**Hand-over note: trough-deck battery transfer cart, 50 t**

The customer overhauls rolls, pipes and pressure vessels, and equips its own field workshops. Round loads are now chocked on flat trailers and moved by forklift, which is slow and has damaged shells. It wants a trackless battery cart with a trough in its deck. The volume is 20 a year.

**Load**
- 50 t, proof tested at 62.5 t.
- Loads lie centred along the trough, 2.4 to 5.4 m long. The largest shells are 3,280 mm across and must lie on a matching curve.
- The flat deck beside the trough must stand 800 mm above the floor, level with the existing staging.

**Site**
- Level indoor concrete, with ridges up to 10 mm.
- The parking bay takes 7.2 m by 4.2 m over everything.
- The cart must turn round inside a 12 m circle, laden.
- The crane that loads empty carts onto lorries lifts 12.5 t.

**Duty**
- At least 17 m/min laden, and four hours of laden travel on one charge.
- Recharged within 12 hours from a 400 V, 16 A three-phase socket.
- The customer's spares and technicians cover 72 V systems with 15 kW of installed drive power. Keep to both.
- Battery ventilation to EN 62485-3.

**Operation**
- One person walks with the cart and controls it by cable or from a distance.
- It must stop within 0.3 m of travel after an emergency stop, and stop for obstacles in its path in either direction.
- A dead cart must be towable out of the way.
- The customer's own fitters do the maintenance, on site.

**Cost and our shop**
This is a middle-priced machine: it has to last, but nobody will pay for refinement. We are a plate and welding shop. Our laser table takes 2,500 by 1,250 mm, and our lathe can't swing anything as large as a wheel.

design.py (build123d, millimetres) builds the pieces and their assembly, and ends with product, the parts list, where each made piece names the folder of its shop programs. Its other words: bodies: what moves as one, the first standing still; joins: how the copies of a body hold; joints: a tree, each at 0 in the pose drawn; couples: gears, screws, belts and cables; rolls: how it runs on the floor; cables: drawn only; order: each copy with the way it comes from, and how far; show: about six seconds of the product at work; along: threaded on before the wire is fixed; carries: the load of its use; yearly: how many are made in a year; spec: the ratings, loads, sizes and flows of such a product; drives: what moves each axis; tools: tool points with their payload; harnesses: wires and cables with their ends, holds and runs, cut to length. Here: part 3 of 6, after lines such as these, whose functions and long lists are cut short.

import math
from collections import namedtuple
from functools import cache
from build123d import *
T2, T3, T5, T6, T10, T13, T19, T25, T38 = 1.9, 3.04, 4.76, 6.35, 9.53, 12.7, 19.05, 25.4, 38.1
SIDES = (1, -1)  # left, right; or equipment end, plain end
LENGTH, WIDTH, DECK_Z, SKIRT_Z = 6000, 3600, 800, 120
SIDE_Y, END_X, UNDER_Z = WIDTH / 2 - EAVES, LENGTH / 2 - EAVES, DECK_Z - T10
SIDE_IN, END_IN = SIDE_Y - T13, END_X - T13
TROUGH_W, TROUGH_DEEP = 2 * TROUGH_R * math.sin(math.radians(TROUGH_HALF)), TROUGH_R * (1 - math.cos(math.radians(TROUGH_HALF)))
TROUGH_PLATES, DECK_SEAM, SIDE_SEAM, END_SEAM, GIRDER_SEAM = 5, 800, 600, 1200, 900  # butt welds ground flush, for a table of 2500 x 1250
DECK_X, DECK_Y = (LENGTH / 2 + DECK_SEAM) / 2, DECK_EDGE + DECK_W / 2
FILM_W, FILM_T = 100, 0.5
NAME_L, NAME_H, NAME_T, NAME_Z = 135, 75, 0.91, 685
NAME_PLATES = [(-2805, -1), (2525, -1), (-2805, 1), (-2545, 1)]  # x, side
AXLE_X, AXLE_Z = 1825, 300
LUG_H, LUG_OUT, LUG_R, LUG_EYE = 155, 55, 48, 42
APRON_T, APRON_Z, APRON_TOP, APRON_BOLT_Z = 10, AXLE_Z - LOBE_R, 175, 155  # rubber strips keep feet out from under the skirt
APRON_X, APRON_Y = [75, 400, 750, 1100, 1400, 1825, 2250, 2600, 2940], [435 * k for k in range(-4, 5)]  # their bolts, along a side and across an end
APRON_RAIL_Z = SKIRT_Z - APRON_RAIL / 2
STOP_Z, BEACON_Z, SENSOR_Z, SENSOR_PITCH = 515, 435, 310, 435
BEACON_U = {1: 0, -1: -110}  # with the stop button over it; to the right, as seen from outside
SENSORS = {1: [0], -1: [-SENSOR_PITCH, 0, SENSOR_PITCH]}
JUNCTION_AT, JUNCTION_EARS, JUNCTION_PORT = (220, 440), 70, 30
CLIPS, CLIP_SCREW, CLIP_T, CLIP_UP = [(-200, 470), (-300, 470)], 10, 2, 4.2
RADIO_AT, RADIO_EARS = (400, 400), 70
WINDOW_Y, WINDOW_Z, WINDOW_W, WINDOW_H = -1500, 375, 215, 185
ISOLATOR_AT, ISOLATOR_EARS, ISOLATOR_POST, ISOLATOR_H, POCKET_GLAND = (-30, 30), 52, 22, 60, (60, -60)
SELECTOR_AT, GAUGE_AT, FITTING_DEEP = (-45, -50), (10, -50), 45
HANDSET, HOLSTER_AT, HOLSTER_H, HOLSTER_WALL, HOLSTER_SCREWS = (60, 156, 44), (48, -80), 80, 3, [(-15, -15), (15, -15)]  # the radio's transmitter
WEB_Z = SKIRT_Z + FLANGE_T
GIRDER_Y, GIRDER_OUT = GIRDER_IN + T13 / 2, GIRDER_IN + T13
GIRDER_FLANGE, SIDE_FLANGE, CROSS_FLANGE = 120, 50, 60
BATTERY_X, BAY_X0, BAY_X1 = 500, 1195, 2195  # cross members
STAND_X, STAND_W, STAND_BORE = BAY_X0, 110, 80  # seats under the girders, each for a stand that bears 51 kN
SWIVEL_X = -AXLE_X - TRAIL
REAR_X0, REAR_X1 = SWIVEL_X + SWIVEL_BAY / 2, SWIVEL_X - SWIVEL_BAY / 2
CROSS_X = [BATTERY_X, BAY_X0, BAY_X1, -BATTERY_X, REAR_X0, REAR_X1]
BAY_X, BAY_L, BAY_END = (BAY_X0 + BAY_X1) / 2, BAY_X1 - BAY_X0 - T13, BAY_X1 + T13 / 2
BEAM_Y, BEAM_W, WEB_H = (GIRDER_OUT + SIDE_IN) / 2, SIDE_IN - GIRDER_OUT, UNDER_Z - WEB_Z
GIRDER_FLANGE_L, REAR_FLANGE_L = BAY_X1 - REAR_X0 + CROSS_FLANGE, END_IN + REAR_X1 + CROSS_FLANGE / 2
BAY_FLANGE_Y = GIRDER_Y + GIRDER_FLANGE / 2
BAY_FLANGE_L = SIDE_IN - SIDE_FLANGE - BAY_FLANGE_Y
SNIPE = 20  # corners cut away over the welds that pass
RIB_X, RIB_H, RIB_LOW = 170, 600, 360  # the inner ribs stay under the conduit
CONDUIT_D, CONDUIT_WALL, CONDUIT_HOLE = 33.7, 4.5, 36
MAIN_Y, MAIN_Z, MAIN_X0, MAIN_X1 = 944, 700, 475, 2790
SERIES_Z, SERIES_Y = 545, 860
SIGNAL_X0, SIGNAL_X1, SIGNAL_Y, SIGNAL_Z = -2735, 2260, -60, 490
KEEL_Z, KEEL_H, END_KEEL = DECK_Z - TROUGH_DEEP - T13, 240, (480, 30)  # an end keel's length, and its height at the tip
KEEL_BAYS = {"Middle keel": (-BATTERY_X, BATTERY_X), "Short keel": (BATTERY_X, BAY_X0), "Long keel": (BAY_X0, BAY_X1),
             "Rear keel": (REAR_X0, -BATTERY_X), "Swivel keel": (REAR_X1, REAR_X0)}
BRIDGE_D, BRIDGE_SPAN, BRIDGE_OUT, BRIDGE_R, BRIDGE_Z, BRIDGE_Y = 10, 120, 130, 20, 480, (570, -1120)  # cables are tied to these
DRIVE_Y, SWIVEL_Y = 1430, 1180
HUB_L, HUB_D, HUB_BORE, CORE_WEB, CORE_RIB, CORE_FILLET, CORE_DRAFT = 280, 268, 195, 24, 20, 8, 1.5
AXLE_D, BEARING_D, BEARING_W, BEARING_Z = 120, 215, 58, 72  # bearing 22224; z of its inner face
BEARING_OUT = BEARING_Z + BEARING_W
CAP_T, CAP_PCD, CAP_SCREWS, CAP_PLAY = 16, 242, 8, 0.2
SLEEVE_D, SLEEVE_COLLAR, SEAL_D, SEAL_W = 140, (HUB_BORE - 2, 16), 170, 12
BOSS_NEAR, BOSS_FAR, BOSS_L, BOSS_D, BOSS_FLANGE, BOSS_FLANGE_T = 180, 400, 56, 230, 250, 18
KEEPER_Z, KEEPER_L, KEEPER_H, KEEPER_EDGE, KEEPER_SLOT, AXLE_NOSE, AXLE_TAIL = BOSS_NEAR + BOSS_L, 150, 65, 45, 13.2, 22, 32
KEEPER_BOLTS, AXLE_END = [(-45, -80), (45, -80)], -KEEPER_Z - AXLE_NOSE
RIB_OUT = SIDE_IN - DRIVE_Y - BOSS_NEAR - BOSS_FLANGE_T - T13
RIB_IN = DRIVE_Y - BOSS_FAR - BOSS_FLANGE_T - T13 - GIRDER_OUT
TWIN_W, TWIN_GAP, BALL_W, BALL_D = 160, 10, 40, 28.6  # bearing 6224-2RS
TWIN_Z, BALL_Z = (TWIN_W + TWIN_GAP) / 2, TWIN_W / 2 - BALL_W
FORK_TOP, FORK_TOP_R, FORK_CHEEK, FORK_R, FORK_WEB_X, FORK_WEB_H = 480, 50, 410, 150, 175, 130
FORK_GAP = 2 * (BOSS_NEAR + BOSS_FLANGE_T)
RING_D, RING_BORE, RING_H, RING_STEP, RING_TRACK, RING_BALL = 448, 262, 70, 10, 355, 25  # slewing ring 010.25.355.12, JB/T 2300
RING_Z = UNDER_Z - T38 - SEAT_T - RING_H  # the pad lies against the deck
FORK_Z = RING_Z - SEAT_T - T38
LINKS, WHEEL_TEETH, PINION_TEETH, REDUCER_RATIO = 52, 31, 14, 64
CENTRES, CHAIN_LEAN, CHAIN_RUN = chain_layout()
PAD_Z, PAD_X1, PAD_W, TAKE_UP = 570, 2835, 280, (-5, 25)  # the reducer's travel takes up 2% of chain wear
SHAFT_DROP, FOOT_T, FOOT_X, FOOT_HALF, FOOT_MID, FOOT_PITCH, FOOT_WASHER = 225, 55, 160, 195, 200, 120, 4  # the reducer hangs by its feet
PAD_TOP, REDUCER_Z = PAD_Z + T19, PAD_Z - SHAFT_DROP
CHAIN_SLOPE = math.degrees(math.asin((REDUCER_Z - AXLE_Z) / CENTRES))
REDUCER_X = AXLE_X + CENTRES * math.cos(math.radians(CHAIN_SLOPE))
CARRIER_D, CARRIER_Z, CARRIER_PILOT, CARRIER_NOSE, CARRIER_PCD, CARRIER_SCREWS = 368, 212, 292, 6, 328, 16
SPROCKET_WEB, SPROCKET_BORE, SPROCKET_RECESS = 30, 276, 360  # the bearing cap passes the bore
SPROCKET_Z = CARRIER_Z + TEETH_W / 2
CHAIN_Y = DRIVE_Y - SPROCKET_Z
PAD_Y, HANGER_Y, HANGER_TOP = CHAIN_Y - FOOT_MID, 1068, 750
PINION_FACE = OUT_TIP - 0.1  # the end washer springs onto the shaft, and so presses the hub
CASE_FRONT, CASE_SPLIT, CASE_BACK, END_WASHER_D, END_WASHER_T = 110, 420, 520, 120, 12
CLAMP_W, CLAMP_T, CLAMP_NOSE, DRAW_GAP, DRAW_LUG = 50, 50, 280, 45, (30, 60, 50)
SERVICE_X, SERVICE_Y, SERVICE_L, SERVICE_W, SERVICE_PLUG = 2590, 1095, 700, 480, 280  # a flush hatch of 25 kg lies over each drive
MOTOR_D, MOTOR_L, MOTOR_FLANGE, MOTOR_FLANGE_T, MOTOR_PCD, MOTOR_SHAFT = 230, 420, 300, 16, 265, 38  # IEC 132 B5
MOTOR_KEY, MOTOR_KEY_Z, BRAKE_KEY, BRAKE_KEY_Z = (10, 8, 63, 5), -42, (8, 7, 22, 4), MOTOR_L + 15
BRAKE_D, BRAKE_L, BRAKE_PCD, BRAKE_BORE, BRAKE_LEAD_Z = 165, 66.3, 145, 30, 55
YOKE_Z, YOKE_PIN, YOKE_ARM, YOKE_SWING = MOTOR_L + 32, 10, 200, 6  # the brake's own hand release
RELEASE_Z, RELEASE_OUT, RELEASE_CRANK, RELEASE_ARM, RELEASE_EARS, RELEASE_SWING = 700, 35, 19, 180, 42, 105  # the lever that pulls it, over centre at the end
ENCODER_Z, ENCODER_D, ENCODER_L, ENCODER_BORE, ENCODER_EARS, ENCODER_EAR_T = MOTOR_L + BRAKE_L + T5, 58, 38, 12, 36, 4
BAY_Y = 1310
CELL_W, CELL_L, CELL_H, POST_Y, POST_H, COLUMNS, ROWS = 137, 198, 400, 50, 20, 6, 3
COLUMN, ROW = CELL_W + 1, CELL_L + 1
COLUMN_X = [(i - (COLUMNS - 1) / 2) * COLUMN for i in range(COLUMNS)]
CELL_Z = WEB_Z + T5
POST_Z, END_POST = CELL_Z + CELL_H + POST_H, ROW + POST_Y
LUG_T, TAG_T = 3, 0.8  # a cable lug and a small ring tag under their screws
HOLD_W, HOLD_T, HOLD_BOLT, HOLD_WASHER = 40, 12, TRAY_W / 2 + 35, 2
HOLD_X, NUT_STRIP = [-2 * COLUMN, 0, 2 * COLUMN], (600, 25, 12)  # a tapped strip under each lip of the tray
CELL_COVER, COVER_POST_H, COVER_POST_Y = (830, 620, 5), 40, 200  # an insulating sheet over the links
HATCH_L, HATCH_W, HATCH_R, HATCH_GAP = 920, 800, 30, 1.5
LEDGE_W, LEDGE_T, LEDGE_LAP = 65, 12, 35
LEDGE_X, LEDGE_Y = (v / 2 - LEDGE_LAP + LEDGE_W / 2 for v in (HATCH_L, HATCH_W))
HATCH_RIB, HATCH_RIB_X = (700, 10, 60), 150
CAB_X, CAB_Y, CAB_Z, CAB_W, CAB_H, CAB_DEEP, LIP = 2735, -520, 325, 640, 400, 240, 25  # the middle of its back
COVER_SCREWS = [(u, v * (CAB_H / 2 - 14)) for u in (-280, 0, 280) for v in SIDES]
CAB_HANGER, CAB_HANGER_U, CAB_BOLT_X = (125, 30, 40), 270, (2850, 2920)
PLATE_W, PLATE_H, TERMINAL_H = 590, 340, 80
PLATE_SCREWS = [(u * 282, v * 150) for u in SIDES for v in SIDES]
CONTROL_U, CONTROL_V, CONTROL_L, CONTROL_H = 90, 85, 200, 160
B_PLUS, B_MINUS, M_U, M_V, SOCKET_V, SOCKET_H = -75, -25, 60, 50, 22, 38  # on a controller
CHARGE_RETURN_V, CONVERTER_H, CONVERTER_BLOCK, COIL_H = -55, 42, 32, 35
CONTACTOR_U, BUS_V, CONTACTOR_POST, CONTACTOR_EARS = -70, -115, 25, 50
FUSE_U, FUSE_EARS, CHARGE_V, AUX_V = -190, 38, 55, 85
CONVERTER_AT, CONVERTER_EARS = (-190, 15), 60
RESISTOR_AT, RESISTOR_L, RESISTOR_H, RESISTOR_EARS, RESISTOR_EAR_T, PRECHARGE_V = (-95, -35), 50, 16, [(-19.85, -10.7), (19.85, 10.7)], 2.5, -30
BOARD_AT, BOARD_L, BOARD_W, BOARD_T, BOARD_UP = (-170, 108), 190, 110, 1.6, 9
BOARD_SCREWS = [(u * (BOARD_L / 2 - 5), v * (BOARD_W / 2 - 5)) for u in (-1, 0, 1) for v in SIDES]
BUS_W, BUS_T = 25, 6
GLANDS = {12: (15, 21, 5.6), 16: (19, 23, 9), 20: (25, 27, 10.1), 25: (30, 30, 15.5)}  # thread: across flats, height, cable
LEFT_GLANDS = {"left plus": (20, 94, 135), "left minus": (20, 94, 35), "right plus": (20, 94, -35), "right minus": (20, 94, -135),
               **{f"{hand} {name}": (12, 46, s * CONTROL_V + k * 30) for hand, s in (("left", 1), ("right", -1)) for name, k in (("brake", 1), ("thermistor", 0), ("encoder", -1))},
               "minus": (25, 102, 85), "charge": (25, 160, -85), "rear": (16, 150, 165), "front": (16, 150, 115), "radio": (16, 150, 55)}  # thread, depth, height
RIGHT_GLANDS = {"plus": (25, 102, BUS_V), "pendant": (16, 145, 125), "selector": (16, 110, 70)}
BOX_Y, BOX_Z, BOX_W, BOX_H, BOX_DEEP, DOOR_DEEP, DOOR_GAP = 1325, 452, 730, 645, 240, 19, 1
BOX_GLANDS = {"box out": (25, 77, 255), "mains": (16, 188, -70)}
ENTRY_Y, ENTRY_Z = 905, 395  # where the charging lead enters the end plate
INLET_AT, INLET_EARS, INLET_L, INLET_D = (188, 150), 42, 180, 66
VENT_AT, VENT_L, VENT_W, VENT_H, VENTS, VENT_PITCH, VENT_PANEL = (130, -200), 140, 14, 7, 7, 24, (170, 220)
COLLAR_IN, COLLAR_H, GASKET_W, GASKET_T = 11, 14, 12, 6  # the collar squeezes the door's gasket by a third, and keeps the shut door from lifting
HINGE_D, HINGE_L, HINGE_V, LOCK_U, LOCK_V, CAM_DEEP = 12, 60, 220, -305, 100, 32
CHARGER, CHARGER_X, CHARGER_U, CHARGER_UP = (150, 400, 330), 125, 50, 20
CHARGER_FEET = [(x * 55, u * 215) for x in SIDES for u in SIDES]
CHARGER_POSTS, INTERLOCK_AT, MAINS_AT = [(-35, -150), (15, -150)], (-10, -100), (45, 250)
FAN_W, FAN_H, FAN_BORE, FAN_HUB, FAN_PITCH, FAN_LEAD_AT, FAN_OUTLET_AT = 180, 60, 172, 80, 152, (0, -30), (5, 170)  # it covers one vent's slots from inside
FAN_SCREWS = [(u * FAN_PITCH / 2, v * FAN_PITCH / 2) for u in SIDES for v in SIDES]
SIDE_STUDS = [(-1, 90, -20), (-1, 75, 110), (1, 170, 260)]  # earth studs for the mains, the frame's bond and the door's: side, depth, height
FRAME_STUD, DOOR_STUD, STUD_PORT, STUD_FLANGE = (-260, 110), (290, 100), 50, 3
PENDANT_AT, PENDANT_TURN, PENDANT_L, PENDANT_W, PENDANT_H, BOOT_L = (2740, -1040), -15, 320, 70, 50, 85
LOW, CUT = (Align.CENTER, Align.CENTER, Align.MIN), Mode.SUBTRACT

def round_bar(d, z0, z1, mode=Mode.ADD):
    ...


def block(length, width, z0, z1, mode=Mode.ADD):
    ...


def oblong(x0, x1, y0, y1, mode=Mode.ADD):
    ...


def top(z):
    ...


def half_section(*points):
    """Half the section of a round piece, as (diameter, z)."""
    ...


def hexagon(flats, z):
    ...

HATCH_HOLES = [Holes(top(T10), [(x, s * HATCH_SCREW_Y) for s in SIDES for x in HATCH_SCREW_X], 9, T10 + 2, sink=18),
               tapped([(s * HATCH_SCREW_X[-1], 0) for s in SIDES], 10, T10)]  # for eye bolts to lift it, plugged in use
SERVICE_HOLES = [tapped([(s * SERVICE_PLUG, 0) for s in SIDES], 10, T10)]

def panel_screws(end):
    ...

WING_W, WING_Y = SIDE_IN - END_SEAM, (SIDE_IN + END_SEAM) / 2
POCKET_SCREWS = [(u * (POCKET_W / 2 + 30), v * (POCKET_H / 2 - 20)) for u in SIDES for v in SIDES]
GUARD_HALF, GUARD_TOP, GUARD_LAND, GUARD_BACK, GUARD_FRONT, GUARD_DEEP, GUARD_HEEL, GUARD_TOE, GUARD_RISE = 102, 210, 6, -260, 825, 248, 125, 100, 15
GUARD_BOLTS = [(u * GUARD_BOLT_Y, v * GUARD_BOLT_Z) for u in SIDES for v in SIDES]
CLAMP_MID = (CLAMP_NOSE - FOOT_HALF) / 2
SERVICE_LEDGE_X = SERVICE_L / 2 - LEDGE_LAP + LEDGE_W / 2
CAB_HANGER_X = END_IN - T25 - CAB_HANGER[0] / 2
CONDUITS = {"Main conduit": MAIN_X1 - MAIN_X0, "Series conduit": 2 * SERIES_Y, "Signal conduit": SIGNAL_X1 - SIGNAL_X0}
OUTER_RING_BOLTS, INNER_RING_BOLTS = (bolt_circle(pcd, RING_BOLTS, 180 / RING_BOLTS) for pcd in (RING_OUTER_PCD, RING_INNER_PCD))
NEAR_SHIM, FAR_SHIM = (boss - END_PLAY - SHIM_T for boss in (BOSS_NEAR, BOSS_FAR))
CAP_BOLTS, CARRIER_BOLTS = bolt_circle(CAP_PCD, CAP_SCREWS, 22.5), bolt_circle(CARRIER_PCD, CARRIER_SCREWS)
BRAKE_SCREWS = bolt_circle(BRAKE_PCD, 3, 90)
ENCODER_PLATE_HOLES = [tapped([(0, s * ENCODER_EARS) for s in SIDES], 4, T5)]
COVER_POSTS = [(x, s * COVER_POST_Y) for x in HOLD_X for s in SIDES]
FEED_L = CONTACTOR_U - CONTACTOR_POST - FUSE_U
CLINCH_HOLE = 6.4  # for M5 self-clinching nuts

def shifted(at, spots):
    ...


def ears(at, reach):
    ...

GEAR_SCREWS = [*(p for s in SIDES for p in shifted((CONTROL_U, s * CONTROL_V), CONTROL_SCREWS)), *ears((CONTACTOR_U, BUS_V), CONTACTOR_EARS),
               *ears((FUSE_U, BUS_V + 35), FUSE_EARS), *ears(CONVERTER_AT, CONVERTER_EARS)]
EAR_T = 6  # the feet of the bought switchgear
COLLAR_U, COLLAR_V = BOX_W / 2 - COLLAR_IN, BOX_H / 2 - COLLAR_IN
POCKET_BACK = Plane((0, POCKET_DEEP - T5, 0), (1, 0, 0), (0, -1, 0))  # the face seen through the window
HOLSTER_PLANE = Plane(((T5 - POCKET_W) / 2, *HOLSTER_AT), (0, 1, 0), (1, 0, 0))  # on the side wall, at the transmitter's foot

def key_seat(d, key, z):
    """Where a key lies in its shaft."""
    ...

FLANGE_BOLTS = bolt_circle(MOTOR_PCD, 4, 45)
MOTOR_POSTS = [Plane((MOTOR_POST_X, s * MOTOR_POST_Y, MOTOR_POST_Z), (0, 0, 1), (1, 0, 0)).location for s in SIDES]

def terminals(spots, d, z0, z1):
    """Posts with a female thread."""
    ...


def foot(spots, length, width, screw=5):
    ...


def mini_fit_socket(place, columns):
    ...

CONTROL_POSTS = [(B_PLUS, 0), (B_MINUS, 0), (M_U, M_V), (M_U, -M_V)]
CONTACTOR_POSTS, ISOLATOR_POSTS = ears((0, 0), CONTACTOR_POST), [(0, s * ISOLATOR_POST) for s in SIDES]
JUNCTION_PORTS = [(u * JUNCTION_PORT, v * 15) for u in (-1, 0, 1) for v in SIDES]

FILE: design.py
@cache
def make_isolator_body():
    with BuildPart() as unit:  # z = 0 bears on the pocket's back
        block(70, 80, 0, ISOLATOR_H - 10)
        fillet(unit.edges().filter_by(Axis.Z), 10)
        foot(ears((0, 0), ISOLATOR_EARS), 2 * ISOLATOR_EARS + 16, 30)
        round_bar(31, -20, 0)
        round_bar(14, -20, 0, CUT)
        round_bar(22, -6, 0, CUT)
        block(5, 22, -20, 0, CUT)  # lets the key out when it is turned to off
        terminals(ISOLATOR_POSTS, 10, ISOLATOR_H - 10, ISOLATOR_H)
    return unit.part


@cache
def make_isolator_key():
    with BuildPart() as key:
        block(70, 14, -52, -26)
        fillet(key.edges().filter_by(Axis.Y), 8)
        round_bar(30, -28, -20)
        round_bar(14, -20, 0)
        block(21, 4, -6, 0)  # bayonet pin, turned to on
    return key.part


@cache
def make_junction_box():
    with BuildPart() as unit:
        block(116, 60, 0, 24)
        fillet(unit.edges().filter_by(Axis.Z), 6)
        foot(ears((0, 0), JUNCTION_EARS), 2 * JUNCTION_EARS + 14, 30, 4)
        with Locations(*JUNCTION_PORTS):
            round_bar(16, 24, 30)
    return unit.part


@cache
def make_radio_receiver():
    with BuildPart() as unit:
        block(85, 120, 0, 60)
        fillet(unit.edges().filter_by(Axis.Z), 8)
        foot([(0, RADIO_EARS), (0, -RADIO_EARS)], 30, 2 * RADIO_EARS + 14, 4)
        with Locations(Plane.XZ.location * Pos(-28, 35)):
            round_bar(9, 60, 260)  # the aerial reaches down toward the skirt's edge
    return unit.part


@cache
def make_stop_body():
    with BuildPart() as body:
        round_bar(29.5, 0, 11)
        round_bar(22, -16, 0)
        block(12, 17, -47, -16)  # contact block
        round_bar(16, 2, 11, CUT)
    return body.part


@cache
def make_stop_head():
    with BuildPart() as head:
        round_bar(40, 24, 39)
        fillet(head.edges().sort_by(Axis.Z)[-1], 8)
        round_bar(16, 7, 24)
    return head.part


@cache
def make_beacon_base():
    with BuildPart() as base:
        round_bar(80, 0, 22)
        chamfer(base.edges().sort_by(Axis.Z)[-1], 2)
        round_bar(22, -30, 0)
        round_bar(12, -40, -30)  # M12 socket
        round_bar(66, 14, 22, CUT)
        round_bar(70, 14, 18, CUT)
        round_bar(30, 14, 55)  # column of LEDs
    return base.part


@cache
def make_beacon_lens():
    with BuildPart() as lens:
        round_bar(74, 22, 80)
        fillet(lens.edges().sort_by(Axis.Z)[-1], 24)
        round_bar(66, 14, 22)
        round_bar(70, 14, 18)  # bayonet
        round_bar(60, 14, 62, CUT)
    return lens.part


@cache
def make_sensor():
    with BuildPart() as sensor:
        round_bar(30, -50, 11)
        extrude(hexagon(36, 0), 5)
        round_bar(24, 10, 11, CUT)
        round_bar(12, -60, -50)  # M12 socket
    return sensor.part


@cache
def make_charger():
    deep, wide, high = CHARGER
    with BuildPart() as unit:
        block(deep, wide, 0, high)
        fillet(unit.edges().filter_by(Axis.Z), 6)
        with Locations((deep / 2, 0)):
            with GridLocations(0, 24, 1, 14):
                block(12, 10, 40, high - 40, CUT)  # cooling ribs
        foot(CHARGER_FEET, deep - 14, wide + 50)
        terminals(CHARGER_POSTS, 8, high, high + 12)
        mini_fit_socket(Pos(*INTERLOCK_AT, high), 1)
    return unit.part


@cache
def make_box_fan():
    """Its flange lies on z = 0, and it blows along +z."""
    with BuildPart() as fan:
        foot(FAN_SCREWS, FAN_W, FAN_W, 4)
        round_bar(FAN_BORE + 6, 0, FAN_H)
        round_bar(FAN_BORE, 0, FAN_H, CUT)
        round_bar(FAN_HUB, 15, FAN_H)
        with Locations((0, 0, 33)), PolarLocations((FAN_HUB + FAN_BORE) / 4 - 5, 5):
            Box((FAN_BORE - FAN_HUB) / 2, 44, 2, rotation=(40, 0, 0))
        with BuildSketch(top(FAN_H)):  # finger guard, on the motor's struts
            for d in range(FAN_BORE - 12, FAN_HUB, -16):
                Circle(d / 2)
                Circle(d / 2 - 2, mode=CUT)
            for angle in (45, 135):
                Rectangle(FAN_BORE + 2, 6, rotation=angle)
        extrude(amount=-2)
    return fan.part


@cache
def make_mains_inlet():
    """An IEC 60309 plug on a wall foot at z = 0, its cap up and its lead down."""
    half, plane = INLET_L / 2, Plane((0, 0, INLET_D / 2 + EAR_T), (1, 0, 0), (0, 1, 0))
    with BuildPart() as barrel:
        revolve(half_section((0, -half), (28, -half), (34, 25 - half), (INLET_D - 6, 50 - half), (INLET_D, 30), (INLET_D + 8, 30), (INLET_D + 8, 42), (INLET_D - 6, 42),
                             (INLET_D - 6, half - 12), (INLET_D, half - 12), (INLET_D - 4, half), (0, half)), Axis.Z)
    with BuildPart() as inlet:
        foot(ears((0, 0), INLET_EARS), 2 * INLET_EARS + 14, 40, 4)
        block(40, 50, 0, 24)
        with Locations(plane.location):
            add(barrel.part)
    return inlet.part


PENDANT_KEYS = [(-65 + 38 * k, 0) for k in range(6)]  # start, forward, reverse, left, right, slow


@cache
def make_pendant_case():
    with BuildPart() as case:
        block(PENDANT_L, PENDANT_W, 0, PENDANT_H)
        fillet(case.edges().filter_by(Axis.Z), 18)
        fillet(case.edges().group_by(Axis.Z)[-1], 6)
        with Locations((45 - PENDANT_L / 2, 0)):  # its stop button
            round_bar(22, PENDANT_H, PENDANT_H + 10)
            round_bar(36, PENDANT_H + 10, PENDANT_H + 20)
        fillet(case.edges().sort_by(Axis.Z)[-1], 6)
        with Locations(*PENDANT_KEYS):
            round_bar(28, PENDANT_H - 4, PENDANT_H, CUT)
    return case.part


@cache
def make_pendant_key():
    with BuildPart() as key:
        round_bar(28, -4, 6)
        fillet(key.edges().sort_by(Axis.Z)[-1], 3)
    return key.part


@cache
def make_pendant_boot():
    with BuildPart() as boot:
        Cone(15, 8, BOOT_L, align=LOW)
    return boot.part


@cache
def make_gland(d):
    flats, high, cable = GLANDS[d]
    with BuildPart() as gland:
        round_bar(flats - 1, 0, high)
        fillet(gland.edges().sort_by(Axis.Z)[-1], flats / 6)
        extrude(hexagon(flats, 0), high / 4)
        extrude(hexagon(flats, 0.45 * high), 0.3 * high)
        round_bar(d, -8, 0)
        round_bar(cable + 0.1, -8, high, CUT)
    return gland.part


@cache
def make_conduit_bush():
    with BuildPart() as bush:
        round_bar(CONDUIT_D + 2, 0, 4)
        round_bar(CONDUIT_D - 2 * CONDUIT_WALL, -15, 0)
        round_bar(22, -15, 4, CUT)
        fillet(bush.edges().group_by(Axis.Z)[-1], 2.5)
    return bush.part


# ================================================================ bought: hardware
@cache
def make_hinge_half(way):
    """way -1: the lower half, with the pin."""
    with BuildPart() as half:
        round_bar(HINGE_D, *sorted((0, way * HINGE_L / 2)))
        fillet(half.edges().sort_by(Axis.Z)[-1 if way > 0 else 0], 4)
        round_bar(7, 0, 22) if way < 0 else round_bar(7.2, 0, 23, CUT)
    return half.part


@cache
def make_door_gasket():
    with BuildPart() as gasket:  # drawn unsqueezed
        with BuildSketch():
            RectangleRounded(2 * COLLAR_U + GASKET_W, 2 * COLLAR_V + GASKET_W, GASKET_W / 2)
            Rectangle(2 * COLLAR_U - GASKET_W, 2 * COLLAR_V - GASKET_W, mode=CUT)
        extrude(amount=GASKET_T)
    return gasket.part


@cache
def make_lock_body():
    with BuildPart() as body:
        round_bar(28, 0, 4)
        round_bar(19, 0.1 - CAM_DEEP, 0)
        round_bar(10.1, -CAM_DEEP, 4, CUT)
    return body.part


@cache
def make_lock_handle():
    with BuildPart() as handle:
        block(70, 16, 26, 42)
        fillet(handle.edges(), 5)
        round_bar(18, 4.1, 30)
        round_bar(10, -CAM_DEEP, 4.1)
        block(7, 7, -CAM_DEEP - 5, -CAM_DEEP)
    return handle.part


@cache
def make_lock_cam():
    with BuildPart() as cam:
        with BuildSketch(top(-CAM_DEEP)):
            SlotCenterPoint((-18, 0), (0, 0), 18)
            Rectangle(7, 7, mode=CUT)
        extrude(amount=-4)
        face = cam.faces().sort_by(Axis.Z)[-1]
        chamfer(face.outer_wire().edges(), 3.9, 2.2, reference=face)
    return cam.part


HEXAGONS = {8: (13, 5.3), 10: (16, 6.4), 12: (18, 7.5), 16: (24, 10), 20: (30, 12.5), 24: (36, 15)}  # across flats, head height
SOCKETS = {3: (5.5, 2.5), 4: (7, 3), 5: (8.5, 4), 6: (10, 5), 8: (13, 6), 12: (18, 10), 16: (24, 14)}  # head, key


@cache
def make_screw(standard, d, length):
    with BuildPart() as screw:
        round_bar(d, -length, 0)
        chamfer(screw.edges().sort_by(Axis.Z)[0], min(0.6, 0.12 * d))
        if standard == "ISO4017":
            extrude(hexagon(HEXAGONS[d][0], 0), HEXAGONS[d][1])
        elif standard == "ISO4762":
            round_bar(SOCKETS[d][0], 0, d)
            extrude(hexagon(SOCKETS[d][1], d), -0.55 * d, mode=CUT)
        elif standard == "ISO7380":
            revolve(half_section((0, 0), (1.9 * d, 0), (1.9 * d, 0.08 * d), (1.5 * d, 0.35 * d), (0.8 * d, 0.55 * d), (0, 0.55 * d)), Axis.Z)
            extrude(hexagon(0.6 * d, 0.55 * d), -0.4 * d, mode=CUT)
        else:  # ISO 10642
            revolve(half_section((0, 0), (2.24 * d, 0), (d, -0.62 * d), (0, -0.62 * d)), Axis.Z)
            extrude(hexagon(0.625 * d, 0), -0.44 * d, mode=CUT)
    return screw.part


SEMS_WASHERS = {8: ((16, 1.6), (14.8, 2)), 10: ((20, 2), (18.1, 2.2)), 12: ((24, 2.5), (21.1, 2.5))}  # plain and spring washer: outside, thickness
FLANGE_HEADS = {16: (21, 14.4, 35, 2.4), 20: (27, 17.1, 43, 3)}  # DIN 6921: across flats, height, flange, its rim


def sems_reach(d, length):
    return length - sum(t for _, t in SEMS_WASHERS[d])


@cache
def make_sems_bolt(d, length):
    """A hexagon bolt with a captive spring washer and plain washer; z = 0 bears on the work."""
    (plain, plain_t), (spring, spring_t) = SEMS_WASHERS[d]
    with BuildPart() as bolt:
        round_bar(d, -sems_reach(d, length), 0)
        chamfer(bolt.edges().sort_by(Axis.Z)[0], 0.6)
        round_bar(plain, 0, plain_t)
        round_bar(spring, plain_t, plain_t + spring_t)
        extrude(hexagon(HEXAGONS[d][0], plain_t + spring_t), HEXAGONS[d][1])
    return bolt.part


@cache
def make_pole_bolt():
    """M10, its head moulded in plastic."""
    with BuildPart() as bolt:
        round_bar(10, -20, 0)
        chamfer(bolt.edges().sort_by(Axis.Z)[0], 0.6)
        round_bar(22, 0, 5)
        extrude(hexagon(17, 5), 9)
    return bolt.part


@cache
def make_cover_post():
    with BuildPart() as post:
        extrude(hexagon(13, 0), COVER_POST_H)
        round_bar(6, -10, 0)
        round_bar(6, COVER_POST_H - 14, COVER_POST_H, CUT)
    return post.part


@cache
def make_thumb_screw():
    with BuildPart() as screw:
        round_bar(6, -16, 0)
        round_bar(24, 0, 5)
        chamfer([screw.edges().sort_by(Axis.Z)[k] for k in (0, -1)], 0.6)
    return screw.part


@cache
def make_flange_bolt(d, length):
    flats, high, flange, rim = FLANGE_HEADS[d]
    with BuildPart() as bolt:
        revolve(half_section((0, -length), (d - 1.2, -length), (d, 0.6 - length), (d, 0), (flange, 0), (flange, rim), (d, 2.5 * rim), (0, 2.5 * rim)), Axis.Z)
        extrude(hexagon(flats, rim), high - rim)
    return bolt.part


@cache
def make_set_screw(d, length):
    with BuildPart() as screw:
        round_bar(d, -length, 0)
        chamfer(screw.edges().sort_by(Axis.Z)[0], 0.6)
        extrude(hexagon(d / 2, 0), -0.4 * d, mode=CUT)
    return screw.part


@cache
def make_lock_nut(d, flats, high):
    with BuildPart() as nut:
        extrude(hexagon(flats, 0), high)
        round_bar(d, 0, high, CUT)
    return nut.part


@cache
def make_washer(bore, outside, t):
    with BuildPart() as washer:
        round_bar(outside, 0, t)
        round_bar(bore, 0, t, CUT)
    return washer.part


@cache
def make_earth_stud():
    with BuildPart() as stud:
        round_bar(6, 0, 16)
        chamfer(stud.edges().sort_by(Axis.Z)[-1], 0.6)
        round_bar(14, 0, STUD_FLANGE)
    return stud.part


@cache
def make_cable_clip():
    with BuildPart() as clip:
        with BuildSketch(Plane.YZ):
            oblong(0, CLIP_SCREW + 6, 0, CLIP_T)
            with Locations((0, CLIP_UP)):
                Circle(CLIP_UP - 0.2)
                Circle(2.5, mode=CUT)
        extrude(amount=5, both=True)
        with Locations((0, CLIP_SCREW)):
            round_bar(4.3, 0, CLIP_T, CUT)
    return clip.part


@cache
def make_clinch_nut():
    with BuildPart() as nut:
        round_bar(8.7, 0, 2)
        round_bar(CLINCH_HOLE, -0.9, 0)
        round_bar(5, -0.9, 2, CUT)
    return nut.part


@cache
def make_board_spacer():
    with BuildPart() as spacer:
        round_bar(6, 0, BOARD_UP)
        round_bar(3.2, 0, BOARD_UP, CUT)
    return spacer.part


@cache
def make_grease_nipple():
    with BuildPart() as nipple:
        revolve(half_section((6, -10), (20, -10), (20, 6), (12, 6), (12, 11), (22, 11), (22, 13), (16, 15), (0, 15), (0, 6), (6, 6)), Axis.Z)
        extrude(hexagon(24, 0), 6)
        round_bar(6, 0, 6, CUT)
    return nipple.part


# ================================================================ where everything stands
X, Y, Z = Vector(1, 0, 0), Vector(0, 1, 0), Vector(0, 0, 1)
OVER, ABOUT = Rot(180, 0, 0), Rot(0, 180, 0)


def frame(origin, x_dir, z_dir):
    return Plane(origin, x_dir, z_dir).location


def along(x, y, z, t, way=1):
    """An upright plate along the cart, its thickness centred on y."""
    return frame((x, y + way * t / 2, z), X * way, Y * -way)


def across(x, y, z, t, way=1):
    """An upright plate across the cart, its thickness centred on x."""
    return frame((x - way * t / 2, y, z), Y * way, X * way)


def on(places, spots=((0, 0),), z=0, turn=Rot()):
    return [place * Pos(*spot, z) * turn for place in places for spot in spots]


def turned(places, angle):
    """A left and a right piece, turned alike as seen from the right side."""
    return [place * Rot(0, 0, 90 + s * (angle - 90)) for place, s in zip(places, SIDES)]


STATIONS = [frame((e * AXLE_X, s * y, AXLE_Z), X * s, Y * -s) for e, y in zip(SIDES, (DRIVE_Y, SWIVEL_Y)) for s in SIDES]
FIRST_ROLLER = CHAIN_SLOPE + 90 - CHAIN_LEAN
DRIVEN, TWINS = turned(STATIONS, FIRST_ROLLER), [station * Pos(0, 0, -s * TWIN_Z) for station in STATIONS[2:] for s in SIDES]
CAPS = [wheel * side * Pos(0, 0, HUB_L / 2) for wheel in DRIVEN for side in (OVER, Rot())]
BEARINGS = [wheel * Pos(0, 0, s * (BEARING_Z + BEARING_W / 2)) for wheel in DRIVEN for s in SIDES]
BALL_BEARINGS = [wheel * Pos(0, 0, s * (BALL_Z + BALL_W / 2)) for wheel in TWINS for s in SIDES]
SWIVELS = [Pos(SWIVEL_X, s * SWIVEL_Y, 0) for s in SIDES]
REDUCERS = [frame((REDUCER_X, s * CHAIN_Y, REDUCER_Z), X * s, Y * -s) for s in SIDES]
OUTPUTS = turned(REDUCERS, FIRST_ROLLER - (math.ceil(CHAIN_RUN) - CHAIN_RUN) * 360 / PINION_TEETH)
MOTORS = [frame((REDUCER_X, s * (CHAIN_Y - CASE_BACK), REDUCER_Z), X, Y * -s) for s in SIDES]
CLAMP_YS = [s * (PAD_Y + k * FOOT_PITCH / 2) for s in SIDES for k in SIDES]
DRAW_X = REDUCER_X + CLAMP_NOSE + DRAW_GAP
FEET = [Pos(REDUCER_X + k * FOOT_X, y, PAD_TOP + CLAMP_T) for y in CLAMP_YS for k in SIDES]
YOKES = on(REDUCERS, z=CASE_BACK + YOKE_Z)
RELEASES = [frame((REDUCER_X, s * (HANGER_Y + T13 / 2 + RELEASE_OUT), RELEASE_Z), Y * s, X * s) for s in SIDES]
SERVICES = [Pos(SERVICE_X, s * SERVICE_Y, 0) for s in SIDES]
BAYS = [Pos(0, s * BAY_Y, 0) for s in SIDES]
HOLD_DOWNS = on(BAYS, [(x, s * HOLD_BOLT) for x in HOLD_X for s in SIDES], CELL_Z + CELL_H + HOLD_T)
FUSED = (COLUMN_X[2], ROW / 2)  # the link that is a fuse
ENDS = {e: frame((e * END_IN, 0, 0), Y * e, X * e) for e in SIDES}
STOPS, BEACONS = ([ENDS[e] * Pos(BEACON_U[e], z) for e in SIDES] for z in (STOP_Z, BEACON_Z))
JUNCTIONS = on(ENDS.values(), [JUNCTION_AT], -T5, ABOUT)
RADIO = ENDS[1] * Pos(*RADIO_AT, -T5) * ABOUT
CLIP_PLACES = on([ENDS[-1]], CLIPS, -T5, ABOUT)
SENSOR_PLACES = [ENDS[e] * Pos(u, SENSOR_Z) for e in SIDES for u in SENSORS[e]]
POCKET = frame((END_IN, WINDOW_Y, WINDOW_Z), Y, Z)
ISOLATOR = POCKET * POCKET_BACK.location * Pos(*ISOLATOR_AT, -T5) * ABOUT
SELECTOR, GAUGE = on([POCKET * POCKET_BACK.location], (SELECTOR_AT, GAUGE_AT))
HOLSTER = POCKET * HOLSTER_PLANE.location
CABINET = frame((CAB_X, CAB_Y, CAB_Z), Y, X)
GEAR = CABINET * Pos(0, 0, T2 + T6)
CONTROLLERS = on([GEAR], [(CONTROL_U, s * CONTROL_V) for s in SIDES])
RESISTOR = GEAR * Pos(*RESISTOR_AT)
DOOR = frame((END_X + BOX_DEEP + DOOR_GAP + DOOR_DEEP, BOX_Y, BOX_Z), Y, X)
LOCK = DOOR * Pos(LOCK_U, LOCK_V)
HINGES = [Pos(END_X + BOX_DEEP + DOOR_GAP / 2, BOX_Y + (BOX_W + HINGE_D) / 2, BOX_Z + s * HINGE_V) for s in SIDES]
CHARGER_PLACE = Pos(END_X + CHARGER_X, BOX_Y + CHARGER_U, BOX_Z - BOX_H / 2 + T2 + CHARGER_UP)
BOX_FAN = frame((END_X + VENT_AT[0], BOX_Y - BOX_W / 2 + T5, BOX_Z + VENT_AT[1]), X, Y)
INLET = frame((END_X + INLET_AT[0], BOX_Y - BOX_W / 2, BOX_Z + INLET_AT[1]), X, -Y)
EARTHS = [*(frame((END_X + deep, BOX_Y + s * (BOX_W / 2 - T5), BOX_Z + v), X, Y * -s) for s, deep, v in SIDE_STUDS),
          ENDS[1] * Pos(BOX_Y + FRAME_STUD[0], BOX_Z + FRAME_STUD[1], T13), DOOR * Pos(*DOOR_STUD, -T2) * OVER]
PENDANT = Pos(*PENDANT_AT, DECK_Z) * Rot(0, 0, PENDANT_TURN)
BOOT = PENDANT * frame((-PENDANT_L / 2, 0, PENDANT_H / 2), Y, -X)
GLAND_AT = {name: (d, frame((x + deep, y, z + v), X, Y * way)) for table, x, y, z, way in (
    (LEFT_GLANDS, CAB_X, CAB_Y + CAB_W / 2, CAB_Z, 1), (RIGHT_GLANDS, CAB_X, CAB_Y - CAB_W / 2, CAB_Z, -1), (BOX_GLANDS, END_X, BOX_Y - BOX_W / 2, BOX_Z, -1))
    for name, (d, deep, v) in table.items()}
GLAND_AT |= {"entry": (25, ENDS[1] * Pos(ENTRY_Y, ENTRY_Z, T13)), "pocket": (16, POCKET * POCKET_BACK.location * Pos(*POCKET_GLAND))}
CONDUIT_AT = {"Main conduit": [frame((MAIN_X0, s * MAIN_Y, MAIN_Z), Y, X) for s in SIDES], "Series conduit": [frame((COLUMN_X[0], -SERIES_Y, SERIES_Z), X, Y)],
              "Signal conduit": [frame((SIGNAL_X0, SIGNAL_Y, SIGNAL_Z), Y, X)]}

AT = {
    # deck and skirt
    "Trough plate": [Pos((k + 0.5) * LENGTH / TROUGH_PLATES - LENGTH / 2, 0, DECK_Z - TROUGH_DEEP) for k in range(TROUGH_PLATES)],
    "Deck plate": [frame((-DECK_X, s * DECK_Y, UNDER_Z), X * s, Z) for s in SIDES],
    "Left drive deck": [frame((DECK_X, DECK_Y, UNDER_Z), X, Z)],
    "Right drive deck": [frame((DECK_X, -DECK_Y, UNDER_Z), -X, Z)],
    "Hatch deck": [frame((0, s * BAY_Y, UNDER_Z), X * s, Z) for s in SIDES],
    "Side plate": [along(e * AXLE_X, s * (SIDE_Y - T13 / 2), AXLE_Z, T13, e) for e in SIDES for s in SIDES],
    "Side middle": [along(0, s * (SIDE_Y - T13 / 2), SKIRT_Z, T13) for s in SIDES],
    "Equipment end plate": [ENDS[1]],
    "Plain end plate": [ENDS[-1]],
    "Plain wing": on([ENDS[-1]], ears((0, 0), WING_Y)),
    "Window wing": [ENDS[1] * Pos(-WING_Y, 0)],
    "Charger wing": [ENDS[1] * Pos(WING_Y, 0)],
    "Lifting lug": [across(e * AXLE_X, s * (SIDE_Y + LUG_OUT), UNDER_Z - LUG_R, T25, s) for e in SIDES for s in SIDES],
    "Corner film": [place for e in SIDES for s in SIDES for place in (along(e * (END_X - FILM_W / 2), s * (SIDE_Y + FILM_T / 2), APRON_TOP + 5, FILM_T),
                                                                     across(e * (END_X + FILM_T / 2), s * (SIDE_Y - FILM_W / 2), APRON_TOP + 5, FILM_T))],
    "Name plate": [along(x, s * (SIDE_Y + NAME_T / 2), NAME_Z, NAME_T) for x, s in NAME_PLATES],
    "Hatch": on(BAYS, z=UNDER_Z),
    "Hatch rib": on(BAYS, ears((0, 0), HATCH_RIB_X), UNDER_Z - HATCH_RIB[2], Rot(0, 0, 90)),
    "Hatch screw": on(BAYS, HATCH_HOLES[0].spots, DECK_Z),
    "Hatch plug": on(BAYS, HATCH_HOLES[1].spots, DECK_Z),
    "Service hatch": on(SERVICES, z=UNDER_Z),
    "Service plug": on(SERVICES, SERVICE_HOLES[0].spots, DECK_Z),
    # frame
    "Middle girder": [along(0, s * GIRDER_Y, 0, T13) for s in SIDES],
    "Front girder": [along(BAY_X, s * GIRDER_Y, 0, T13) for s in SIDES],
    "Rear girder": [along(SWIVEL_X, s * GIRDER_Y, 0, T13) for s in SIDES],
    "Cross web": [across(x, 0, 0, T13) for x in CROSS_X],
    **{name: [along(sum(bay) / 2, 0, KEEL_Z, T13)] for name, bay in KEEL_BAYS.items()},
    "End keel": [along(BAY_END, 0, KEEL_Z, T13)],
    "Battery bulkhead": [across(e * BATTERY_X, s * BEAM_Y, 0, T13, s) for e in SIDES for s in SIDES],
    "Drive bulkhead": [across(BAY_X0, s * BEAM_Y, 0, T13, s) for s in SIDES],
    "Gate bulkhead": [across(BAY_X1, s * BEAM_Y, 0, T13, s) for s in SIDES],
    "Swivel bulkhead": [across(x, s * BEAM_Y, 0, T13, s) for x in (REAR_X0, REAR_X1) for s in SIDES],
    "Girder flange": [Pos((REAR_X0 + BAY_X1) / 2, s * GIRDER_Y, SKIRT_Z) for s in SIDES],
    "Rear flange": [Pos(REAR_FLANGE_L / 2 - END_IN, s * GIRDER_Y, SKIRT_Z) for s in SIDES],
    "Side flange": [Pos(0, s * (SIDE_IN - SIDE_FLANGE / 2), SKIRT_Z) for s in SIDES],
    "Cross flange": [frame((x, 0, SKIRT_Z), Y, Z) for x in CROSS_X],
    "Bay flange": [frame((x, s * (BAY_FLANGE_Y + BAY_FLANGE_L / 2), SKIRT_Z), Y, Z) for x in CROSS_X if x != BAY_X1 for s in SIDES],

    "Long ledge": [bay * frame((0, s * LEDGE_Y, UNDER_Z - LEDGE_T), X * s, Z) for bay in BAYS for s in SIDES],
    "Short ledge": on(BAYS, ears((0, 0), HATCH_L / 2 - LEDGE_LAP + 25), UNDER_Z - LEDGE_T, Rot(0, 0, 90)),
    "Service ledge": [hatch * frame((e * SERVICE_LEDGE_X, 0, UNDER_Z - LEDGE_T), Y * e, Z) for hatch in SERVICES for e in SIDES],
    "Main conduit": CONDUIT_AT["Main conduit"],
    "Series conduit": CONDUIT_AT["Series conduit"],
    "Signal conduit": CONDUIT_AT["Signal conduit"],
    "Drive cheek": [along(AXLE_X, s * (DRIVE_Y + way * (boss + BOSS_FLANGE_T + T13 / 2)), AXLE_Z, T13) for way, boss in ((1, BOSS_NEAR), (-1, BOSS_FAR)) for s in SIDES],
    "Outer rib": [across(AXLE_X + k * RIB_X, s * (SIDE_IN - RIB_OUT / 2), WEB_Z + SNIPE, T13) for s in SIDES for k in SIDES],
    "Inner rib": [across(AXLE_X + k * RIB_X, s * (GIRDER_OUT + RIB_IN / 2), WEB_Z + SNIPE, T13) for s in SIDES for k in SIDES],
    "Pad hanger": [along(REDUCER_X, s * HANGER_Y, 0, T13) for s in SIDES],
    "Reducer pad": [Pos(REDUCER_X, s * PAD_Y, PAD_Z) for s in SIDES],
    "Draw lug": [Pos(DRAW_X + DRAW_LUG[0] / 2, y, PAD_TOP) for y in CLAMP_YS],
    "Swivel pad": [swivel * frame((0, 0, UNDER_Z - T38), X * s, Z) for swivel, s in zip(SWIVELS, SIDES)],
    "Pad seat": on(SWIVELS, z=UNDER_Z - T38, turn=OVER),
    "Recess lintel": on([ENDS[1]], z=-T25),
    "Cabinet hanger": [Pos(CAB_HANGER_X, CAB_Y + s * CAB_HANGER_U, CAB_Z + CAB_H / 2) for s in SIDES],
    "Cable bridge": on([ENDS[1]], [(y, BRIDGE_Z) for y in BRIDGE_Y], turn=OVER),
    "Battery tray": [frame((0, s * BAY_Y, WEB_Z), Y, X) for s in SIDES],
    "Tray end": [across(e * (COLUMNS * COLUMN + T5) / 2, s * BAY_Y, CELL_Z, T5) for s in SIDES for e in SIDES],
    "Nut strip": on(BAYS, [(0, s * HOLD_BOLT) for s in SIDES], WEB_Z + CELL_H - NUT_STRIP[2]),
    "Stand seat": [Pos(e * STAND_X, s * GIRDER_Y, SKIRT_Z - T13) for e in SIDES for s in SIDES],
    "Apron rail": on(ENDS.values(), [(0, APRON_RAIL_Z)]),
    "Side apron": [along(0, s * (SIDE_Y + APRON_T / 2), 0, APRON_T, e) for e in SIDES for s in SIDES],
    "End apron": on(ENDS.values(), z=T13),
    "Apron bolt": [frame((e * x, s * (SIDE_Y + APRON_T), APRON_BOLT_Z), X, Y * s) for e in SIDES for s in SIDES for x in APRON_X]
                  + on(ENDS.values(), [(y, APRON_RAIL_Z) for y in APRON_Y], T13 + APRON_T),
    # swivels
    "Slewing outer ring": on(SWIVELS, z=RING_Z),
    "Slewing inner ring": on(SWIVELS, z=RING_Z),
    "Ring screw": on(SWIVELS, OUTER_RING_BOLTS, RING_Z + RING_STEP, OVER),
    "Fork bolt": on(SWIVELS, INNER_RING_BOLTS, FORK_Z, OVER),
    "Fork top": on(SWIVELS, z=FORK_Z),
    "Fork seat": on(SWIVELS, z=FORK_Z + T38),
    "Fork cheek": [along(-AXLE_X, s * SWIVEL_Y + k * (FORK_GAP + T25) / 2, AXLE_Z, T25, -1) for s in SIDES for k in SIDES],
    "Fork web": [across(SWIVEL_X - FORK_WEB_X - T13 / 2, s * SWIVEL_Y, FORK_Z - FORK_WEB_H, T13) for s in SIDES],
    # wheels
    "Keeper boss": on(STATIONS, z=-BOSS_NEAR, turn=ABOUT),
    "Axle boss": on(STATIONS[:2], z=BOSS_FAR) + on(STATIONS[2:], z=BOSS_NEAR),
    "Drive axle": STATIONS[:2],
    "Carrying axle": STATIONS[2:],
    "Keeper plate": on(STATIONS, z=-KEEPER_Z, turn=ABOUT),
    "Keeper bolt": on(STATIONS, KEEPER_BOLTS, -KEEPER_Z - T13, ABOUT),
    "Shim pack": [place for k, station in enumerate(STATIONS) for place in (station * OVER * Pos(0, 0, NEAR_SHIM), station * Pos(0, 0, FAR_SHIM if k < 2 else NEAR_SHIM))],
    "Centre sleeve": STATIONS[:2],
    "Short sleeve": on(STATIONS[:2], z=-BEARING_OUT, turn=OVER),
    "Long sleeve": on(STATIONS[:2], z=BEARING_OUT),
    "Drive core": DRIVEN,
    "Twin core": TWINS,
    "Tyre": DRIVEN,
    "Tyre band": DRIVEN,
    "Bearing outer ring": BEARINGS,
    "Bearing inner ring": BEARINGS,
    "Bearing cap": CAPS,
    "Lip seal": on(CAPS, z=CAP_T - SEAL_W - 0.5),
    "Grease nipple": on(STATIONS[:2], z=AXLE_END, turn=OVER),
    "Cap bolt": on(CAPS, CAP_BOLTS, CAP_T),
    "Twin tyre": TWINS,
    "Twin tyre band": TWINS,
    "Ball bearing outer": BALL_BEARINGS,
    "Ball bearing inner": BALL_BEARINGS,
    "Twin sleeve": on(TWINS, z=-BALL_Z),
    "Gap ring": on(STATIONS[2:], z=-TWIN_GAP / 2),
    "Fork sleeve": [station * side * Pos(0, 0, TWIN_Z + TWIN_W / 2) for station in STATIONS[2:] for side in (OVER, Rot())],
    # drives
    "Chain wheel": on(DRIVEN, z=SPROCKET_Z),
    "Carrier screw": on(DRIVEN, CARRIER_BOLTS, CARRIER_Z + SPROCKET_WEB),
    "Chain": [along(AXLE_X, s * CHAIN_Y, AXLE_Z, 0) * Rot(0, 0, CHAIN_SLOPE) for s in SIDES],
    "Chain pinion": OUTPUTS,
    "End washer": on(OUTPUTS, z=PINION_FACE, turn=OVER),
    "End bolt": on(OUTPUTS, z=PINION_FACE - END_WASHER_T, turn=OVER),
    "Reducer case": REDUCERS,
    "Reducer output": OUTPUTS,
    "Reducer input": MOTORS,
    "Clamp bar": [Pos(REDUCER_X + CLAMP_MID, y, PAD_TOP) for y in CLAMP_YS],
    "Foot washer": FEET,
    "Foot bolt": on(FEET, z=FOOT_WASHER),
    "Draw bolt": [frame((DRAW_X + DRAW_LUG[0], y, PAD_TOP + CLAMP_T / 2), Y, X) for y in CLAMP_YS],
    "Draw nut": [frame((DRAW_X, y, PAD_TOP + CLAMP_T / 2), Y, -X) for y in CLAMP_YS],
    "Motor stator": MOTORS,
    "Motor rotor": MOTORS,
    "Motor key": [motor * key_seat(MOTOR_SHAFT, MOTOR_KEY, MOTOR_KEY_Z) for motor in MOTORS],
    "Motor bolt": on(MOTORS, FLANGE_BOLTS, MOTOR_FLANGE_T),
    "Brake body": on(MOTORS, z=MOTOR_L),
    "Brake disc": on(MOTORS, z=MOTOR_L),
    "Brake yoke": YOKES,
    "Release base": RELEASES,
    "Release lever": RELEASES,
    "Release bolt": [lever * frame((EAR_T - RELEASE_OUT, 0, s * RELEASE_EARS), Y, X) for lever in RELEASES for s in SIDES],
    "Brake key": [motor * key_seat(BRAKE_BORE, BRAKE_KEY, BRAKE_KEY_Z) for motor in MOTORS],
    "Encoder plate": on(MOTORS, z=MOTOR_L + BRAKE_L),
    "Brake screw": on(MOTORS, BRAKE_SCREWS, ENCODER_Z),
    "Encoder body": on(MOTORS, z=ENCODER_Z),
    "Encoder hub": on(MOTORS, z=ENCODER_Z),
    "Encoder screw": on(MOTORS, ENCODER_PLATE_HOLES[0].spots, ENCODER_Z + ENCODER_EAR_T),
    "Chain guard": [along(AXLE_X, s * (CHAIN_Y + GUARD_HALF + T3 / 2), AXLE_Z, T3) for s in SIDES],
    "Guard cheek": [along(AXLE_X, s * (CHAIN_Y - GUARD_HALF - T3 / 2), AXLE_Z, T3) for s in SIDES],
    "Guard floor": [along(AXLE_X, s * CHAIN_Y, AXLE_Z, 0) for s in SIDES],
    "Guard lug": [across(BAY_END + T5 / 2, s * CHAIN_Y, AXLE_Z, T5, s * k) for s in SIDES for k in SIDES],
    "Guard bolt": [frame((BAY_END + T5, s * (CHAIN_Y + y), AXLE_Z + z), Y, X) for s in SIDES for y, z in GUARD_BOLTS],
    # battery
    "Cell": on(BAYS, [(x, k * ROW) for x in COLUMN_X for k in (-1, 0, 1)], CELL_Z),
    "Short link": on(BAYS, [(x, k * ROW / 2) for x in COLUMN_X for k in SIDES if (x, k * ROW / 2) != FUSED], POST_Z, Rot(0, 0, 90)),
    "Long link": [Pos(COLUMN_X[i] + COLUMN / 2, s * (BAY_Y + (-1) ** i * END_POST), POST_Z) for s in SIDES for i in range(COLUMNS - 1)],
    "Battery fuse": on(BAYS, [FUSED], POST_Z, Rot(0, 0, 90)),
    "Cell bolt": [Pos(x, s * BAY_Y + y, POST_Z + (LUG_T if abs(x) == COLUMN_X[-1] and y == -s * END_POST else T5))
                  for s in SIDES for x in COLUMN_X for y in (k * ROW + j * POST_Y for k in (-1, 0, 1) for j in SIDES)],
    "Hold-down bar": on(BAYS, [(x, 0) for x in HOLD_X], CELL_Z + CELL_H, Rot(0, 0, 90)),
    "Hold-down washer": HOLD_DOWNS,
    "Hold-down bolt": on(HOLD_DOWNS, z=HOLD_WASHER),
    "Cover post": on(BAYS, COVER_POSTS, CELL_Z + CELL_H + HOLD_T),
    "Cell cover": on(BAYS, z=CELL_Z + CELL_H + HOLD_T + COVER_POST_H),
    "Thumb screw": on(BAYS, COVER_POSTS, CELL_Z + CELL_H + HOLD_T + COVER_POST_H + CELL_COVER[2]),
    "Conduit bush": [place * end for name, places in CONDUIT_AT.items() for place in places for end in (OVER, Pos(0, 0, CONDUITS[name]))],
    # control cabinet
    "Cabinet body": [along(CAB_X, CAB_Y, CAB_Z, 0)],
    "Left gland plate": [along(CAB_X, CAB_Y + (CAB_W - T5) / 2, CAB_Z, T5)],
    "Right gland plate": [along(CAB_X, CAB_Y - (CAB_W - T5) / 2, CAB_Z, T5)],
    "Cabinet nut": on([CABINET], PLATE_SCREWS, 0, OVER) + on([CABINET], COVER_SCREWS, CAB_DEEP - T2, OVER),
    "Cabinet bolt": [Pos(x, CAB_Y + s * CAB_HANGER_U, CAB_Z + CAB_H / 2 - T2) * OVER for x in CAB_BOLT_X for s in SIDES],
    "Louvred cover": on([CABINET], z=CAB_DEEP),
    "Cover screw": on([CABINET], COVER_SCREWS, CAB_DEEP + T2),
    "Mounting plate": on([CABINET], z=T2),
    "Gear screw": on([GEAR], GEAR_SCREWS, EAR_T),
    "Plate screw": on([GEAR], PLATE_SCREWS),
    "Motor controller": CONTROLLERS,
    "Contactor": [GEAR * Pos(CONTACTOR_U, BUS_V)],
    "Fuse box": [GEAR * Pos(FUSE_U, BUS_V)],
    "Converter": [GEAR * Pos(*CONVERTER_AT)],
    "Precharge resistor": [RESISTOR],
    "Resistor screw": on([RESISTOR], RESISTOR_EARS, RESISTOR_EAR_T),
    "Precharge screw": [GEAR * Pos(CONTROL_U + B_PLUS, PRECHARGE_V, TERMINAL_H + T5 + TAG_T)],
    "Plus bar": [GEAR * Pos(CONTROL_U + B_PLUS, 0, TERMINAL_H)],
    "Minus bar": on([GEAR], [(CONTROL_U + B_MINUS, 0)], TERMINAL_H, Rot(0, 0, 90)),
    "Feed bar": [GEAR * Pos(FUSE_U + FEED_L / 2, BUS_V, TERMINAL_H)],
    "Bar bolt": on(CONTROLLERS, [(B_PLUS, 0)], TERMINAL_H + T5) + on(CONTROLLERS[1:], [(B_MINUS, 0)], TERMINAL_H + BUS_T)
                + [GEAR * Pos(CONTACTOR_U + s * CONTACTOR_POST, BUS_V, TERMINAL_H + t) for s, t in zip(SIDES, (T5, BUS_T))],
    "Lug bolt": [*on(CONTROLLERS[:1], [(B_MINUS, 0)], TERMINAL_H + BUS_T + LUG_T), GEAR * Pos(FUSE_U, BUS_V, TERMINAL_H + BUS_T + LUG_T),
                 GEAR * Pos(FUSE_U, BUS_V + CHARGE_V, TERMINAL_H + LUG_T), *on(CONTROLLERS, CONTROL_POSTS[2:], TERMINAL_H + LUG_T)],
    "Motor lug bolt": on([motor * post for motor in MOTORS for post in MOTOR_POSTS], z=LUG_T),
    "Motor boot": [motor * post for motor in MOTORS for post in MOTOR_POSTS],
    "Return screw": [GEAR * Pos(CONTROL_U + B_MINUS, 0, TERMINAL_H + BUS_T + TAG_T)],
    "Charge screw": [GEAR * Pos(CONTROL_U + B_MINUS, CHARGE_RETURN_V, TERMINAL_H + BUS_T + LUG_T)],
    "Relay board": [GEAR * Pos(*BOARD_AT, BOARD_UP)],
    "Board spacer": on([GEAR], shifted(BOARD_AT, BOARD_SCREWS)),
    "Board screw": on([GEAR], shifted(BOARD_AT, BOARD_SCREWS), BOARD_UP + BOARD_T),
    "Gland M12": [place for d, place in GLAND_AT.values() if d == 12],
    "Gland M16": [place for d, place in GLAND_AT.values() if d == 16],
    "Gland M20": [place for d, place in GLAND_AT.values() if d == 20],
    "Gland M25": [place for d, place in GLAND_AT.values() if d == 25],
    # window and end fittings
    "Window pocket": [POCKET],
    "Pocket screw": on([ENDS[1]], shifted((WINDOW_Y, WINDOW_Z), POCKET_SCREWS), -T5, OVER),
    "Isolator": [ISOLATOR],
    "Isolator key": [ISOLATOR],
    "Isolator screw": on([ISOLATOR], ears((0, 0), ISOLATOR_EARS), EAR_T),
    "Isolator nut": on([ISOLATOR], ears((0, 0), ISOLATOR_EARS), -T5, OVER),
    "Isolator bolt": on([ISOLATOR], ISOLATOR_POSTS, ISOLATOR_H + LUG_T),
    "Isolator boot": on([ISOLATOR], ISOLATOR_POSTS, ISOLATOR_H, Rot(0, 0, 180)),
    "Selector": [SELECTOR],
    "Charge gauge": [GAUGE],
    "Pocket nut": on([SELECTOR, GAUGE], z=-T5, turn=OVER),
    "Holster": [HOLSTER],
    "Holster screw": on([HOLSTER], HOLSTER_SCREWS, EAR_T),
    "Radio transmitter": on([HOLSTER], z=HOLSTER_WALL + 0.5),
    "Front panel": on([ENDS[1]], z=-T5),
    "Rear panel": on([ENDS[-1]], z=-T5),
    "Panel screw": [place for e in SIDES for place in on([ENDS[e]], panel_screws(e), -T5, OVER)],
    "Stop button": STOPS,
    "Stop head": STOPS,
    "Beacon base": on(BEACONS, z=T13),
    "Beacon lens": on(BEACONS, z=T13),
    "Panel nut": on([place for pair in zip(STOPS, BEACONS) for place in pair], z=-T5, turn=OVER),
    "Sensor": SENSOR_PLACES,
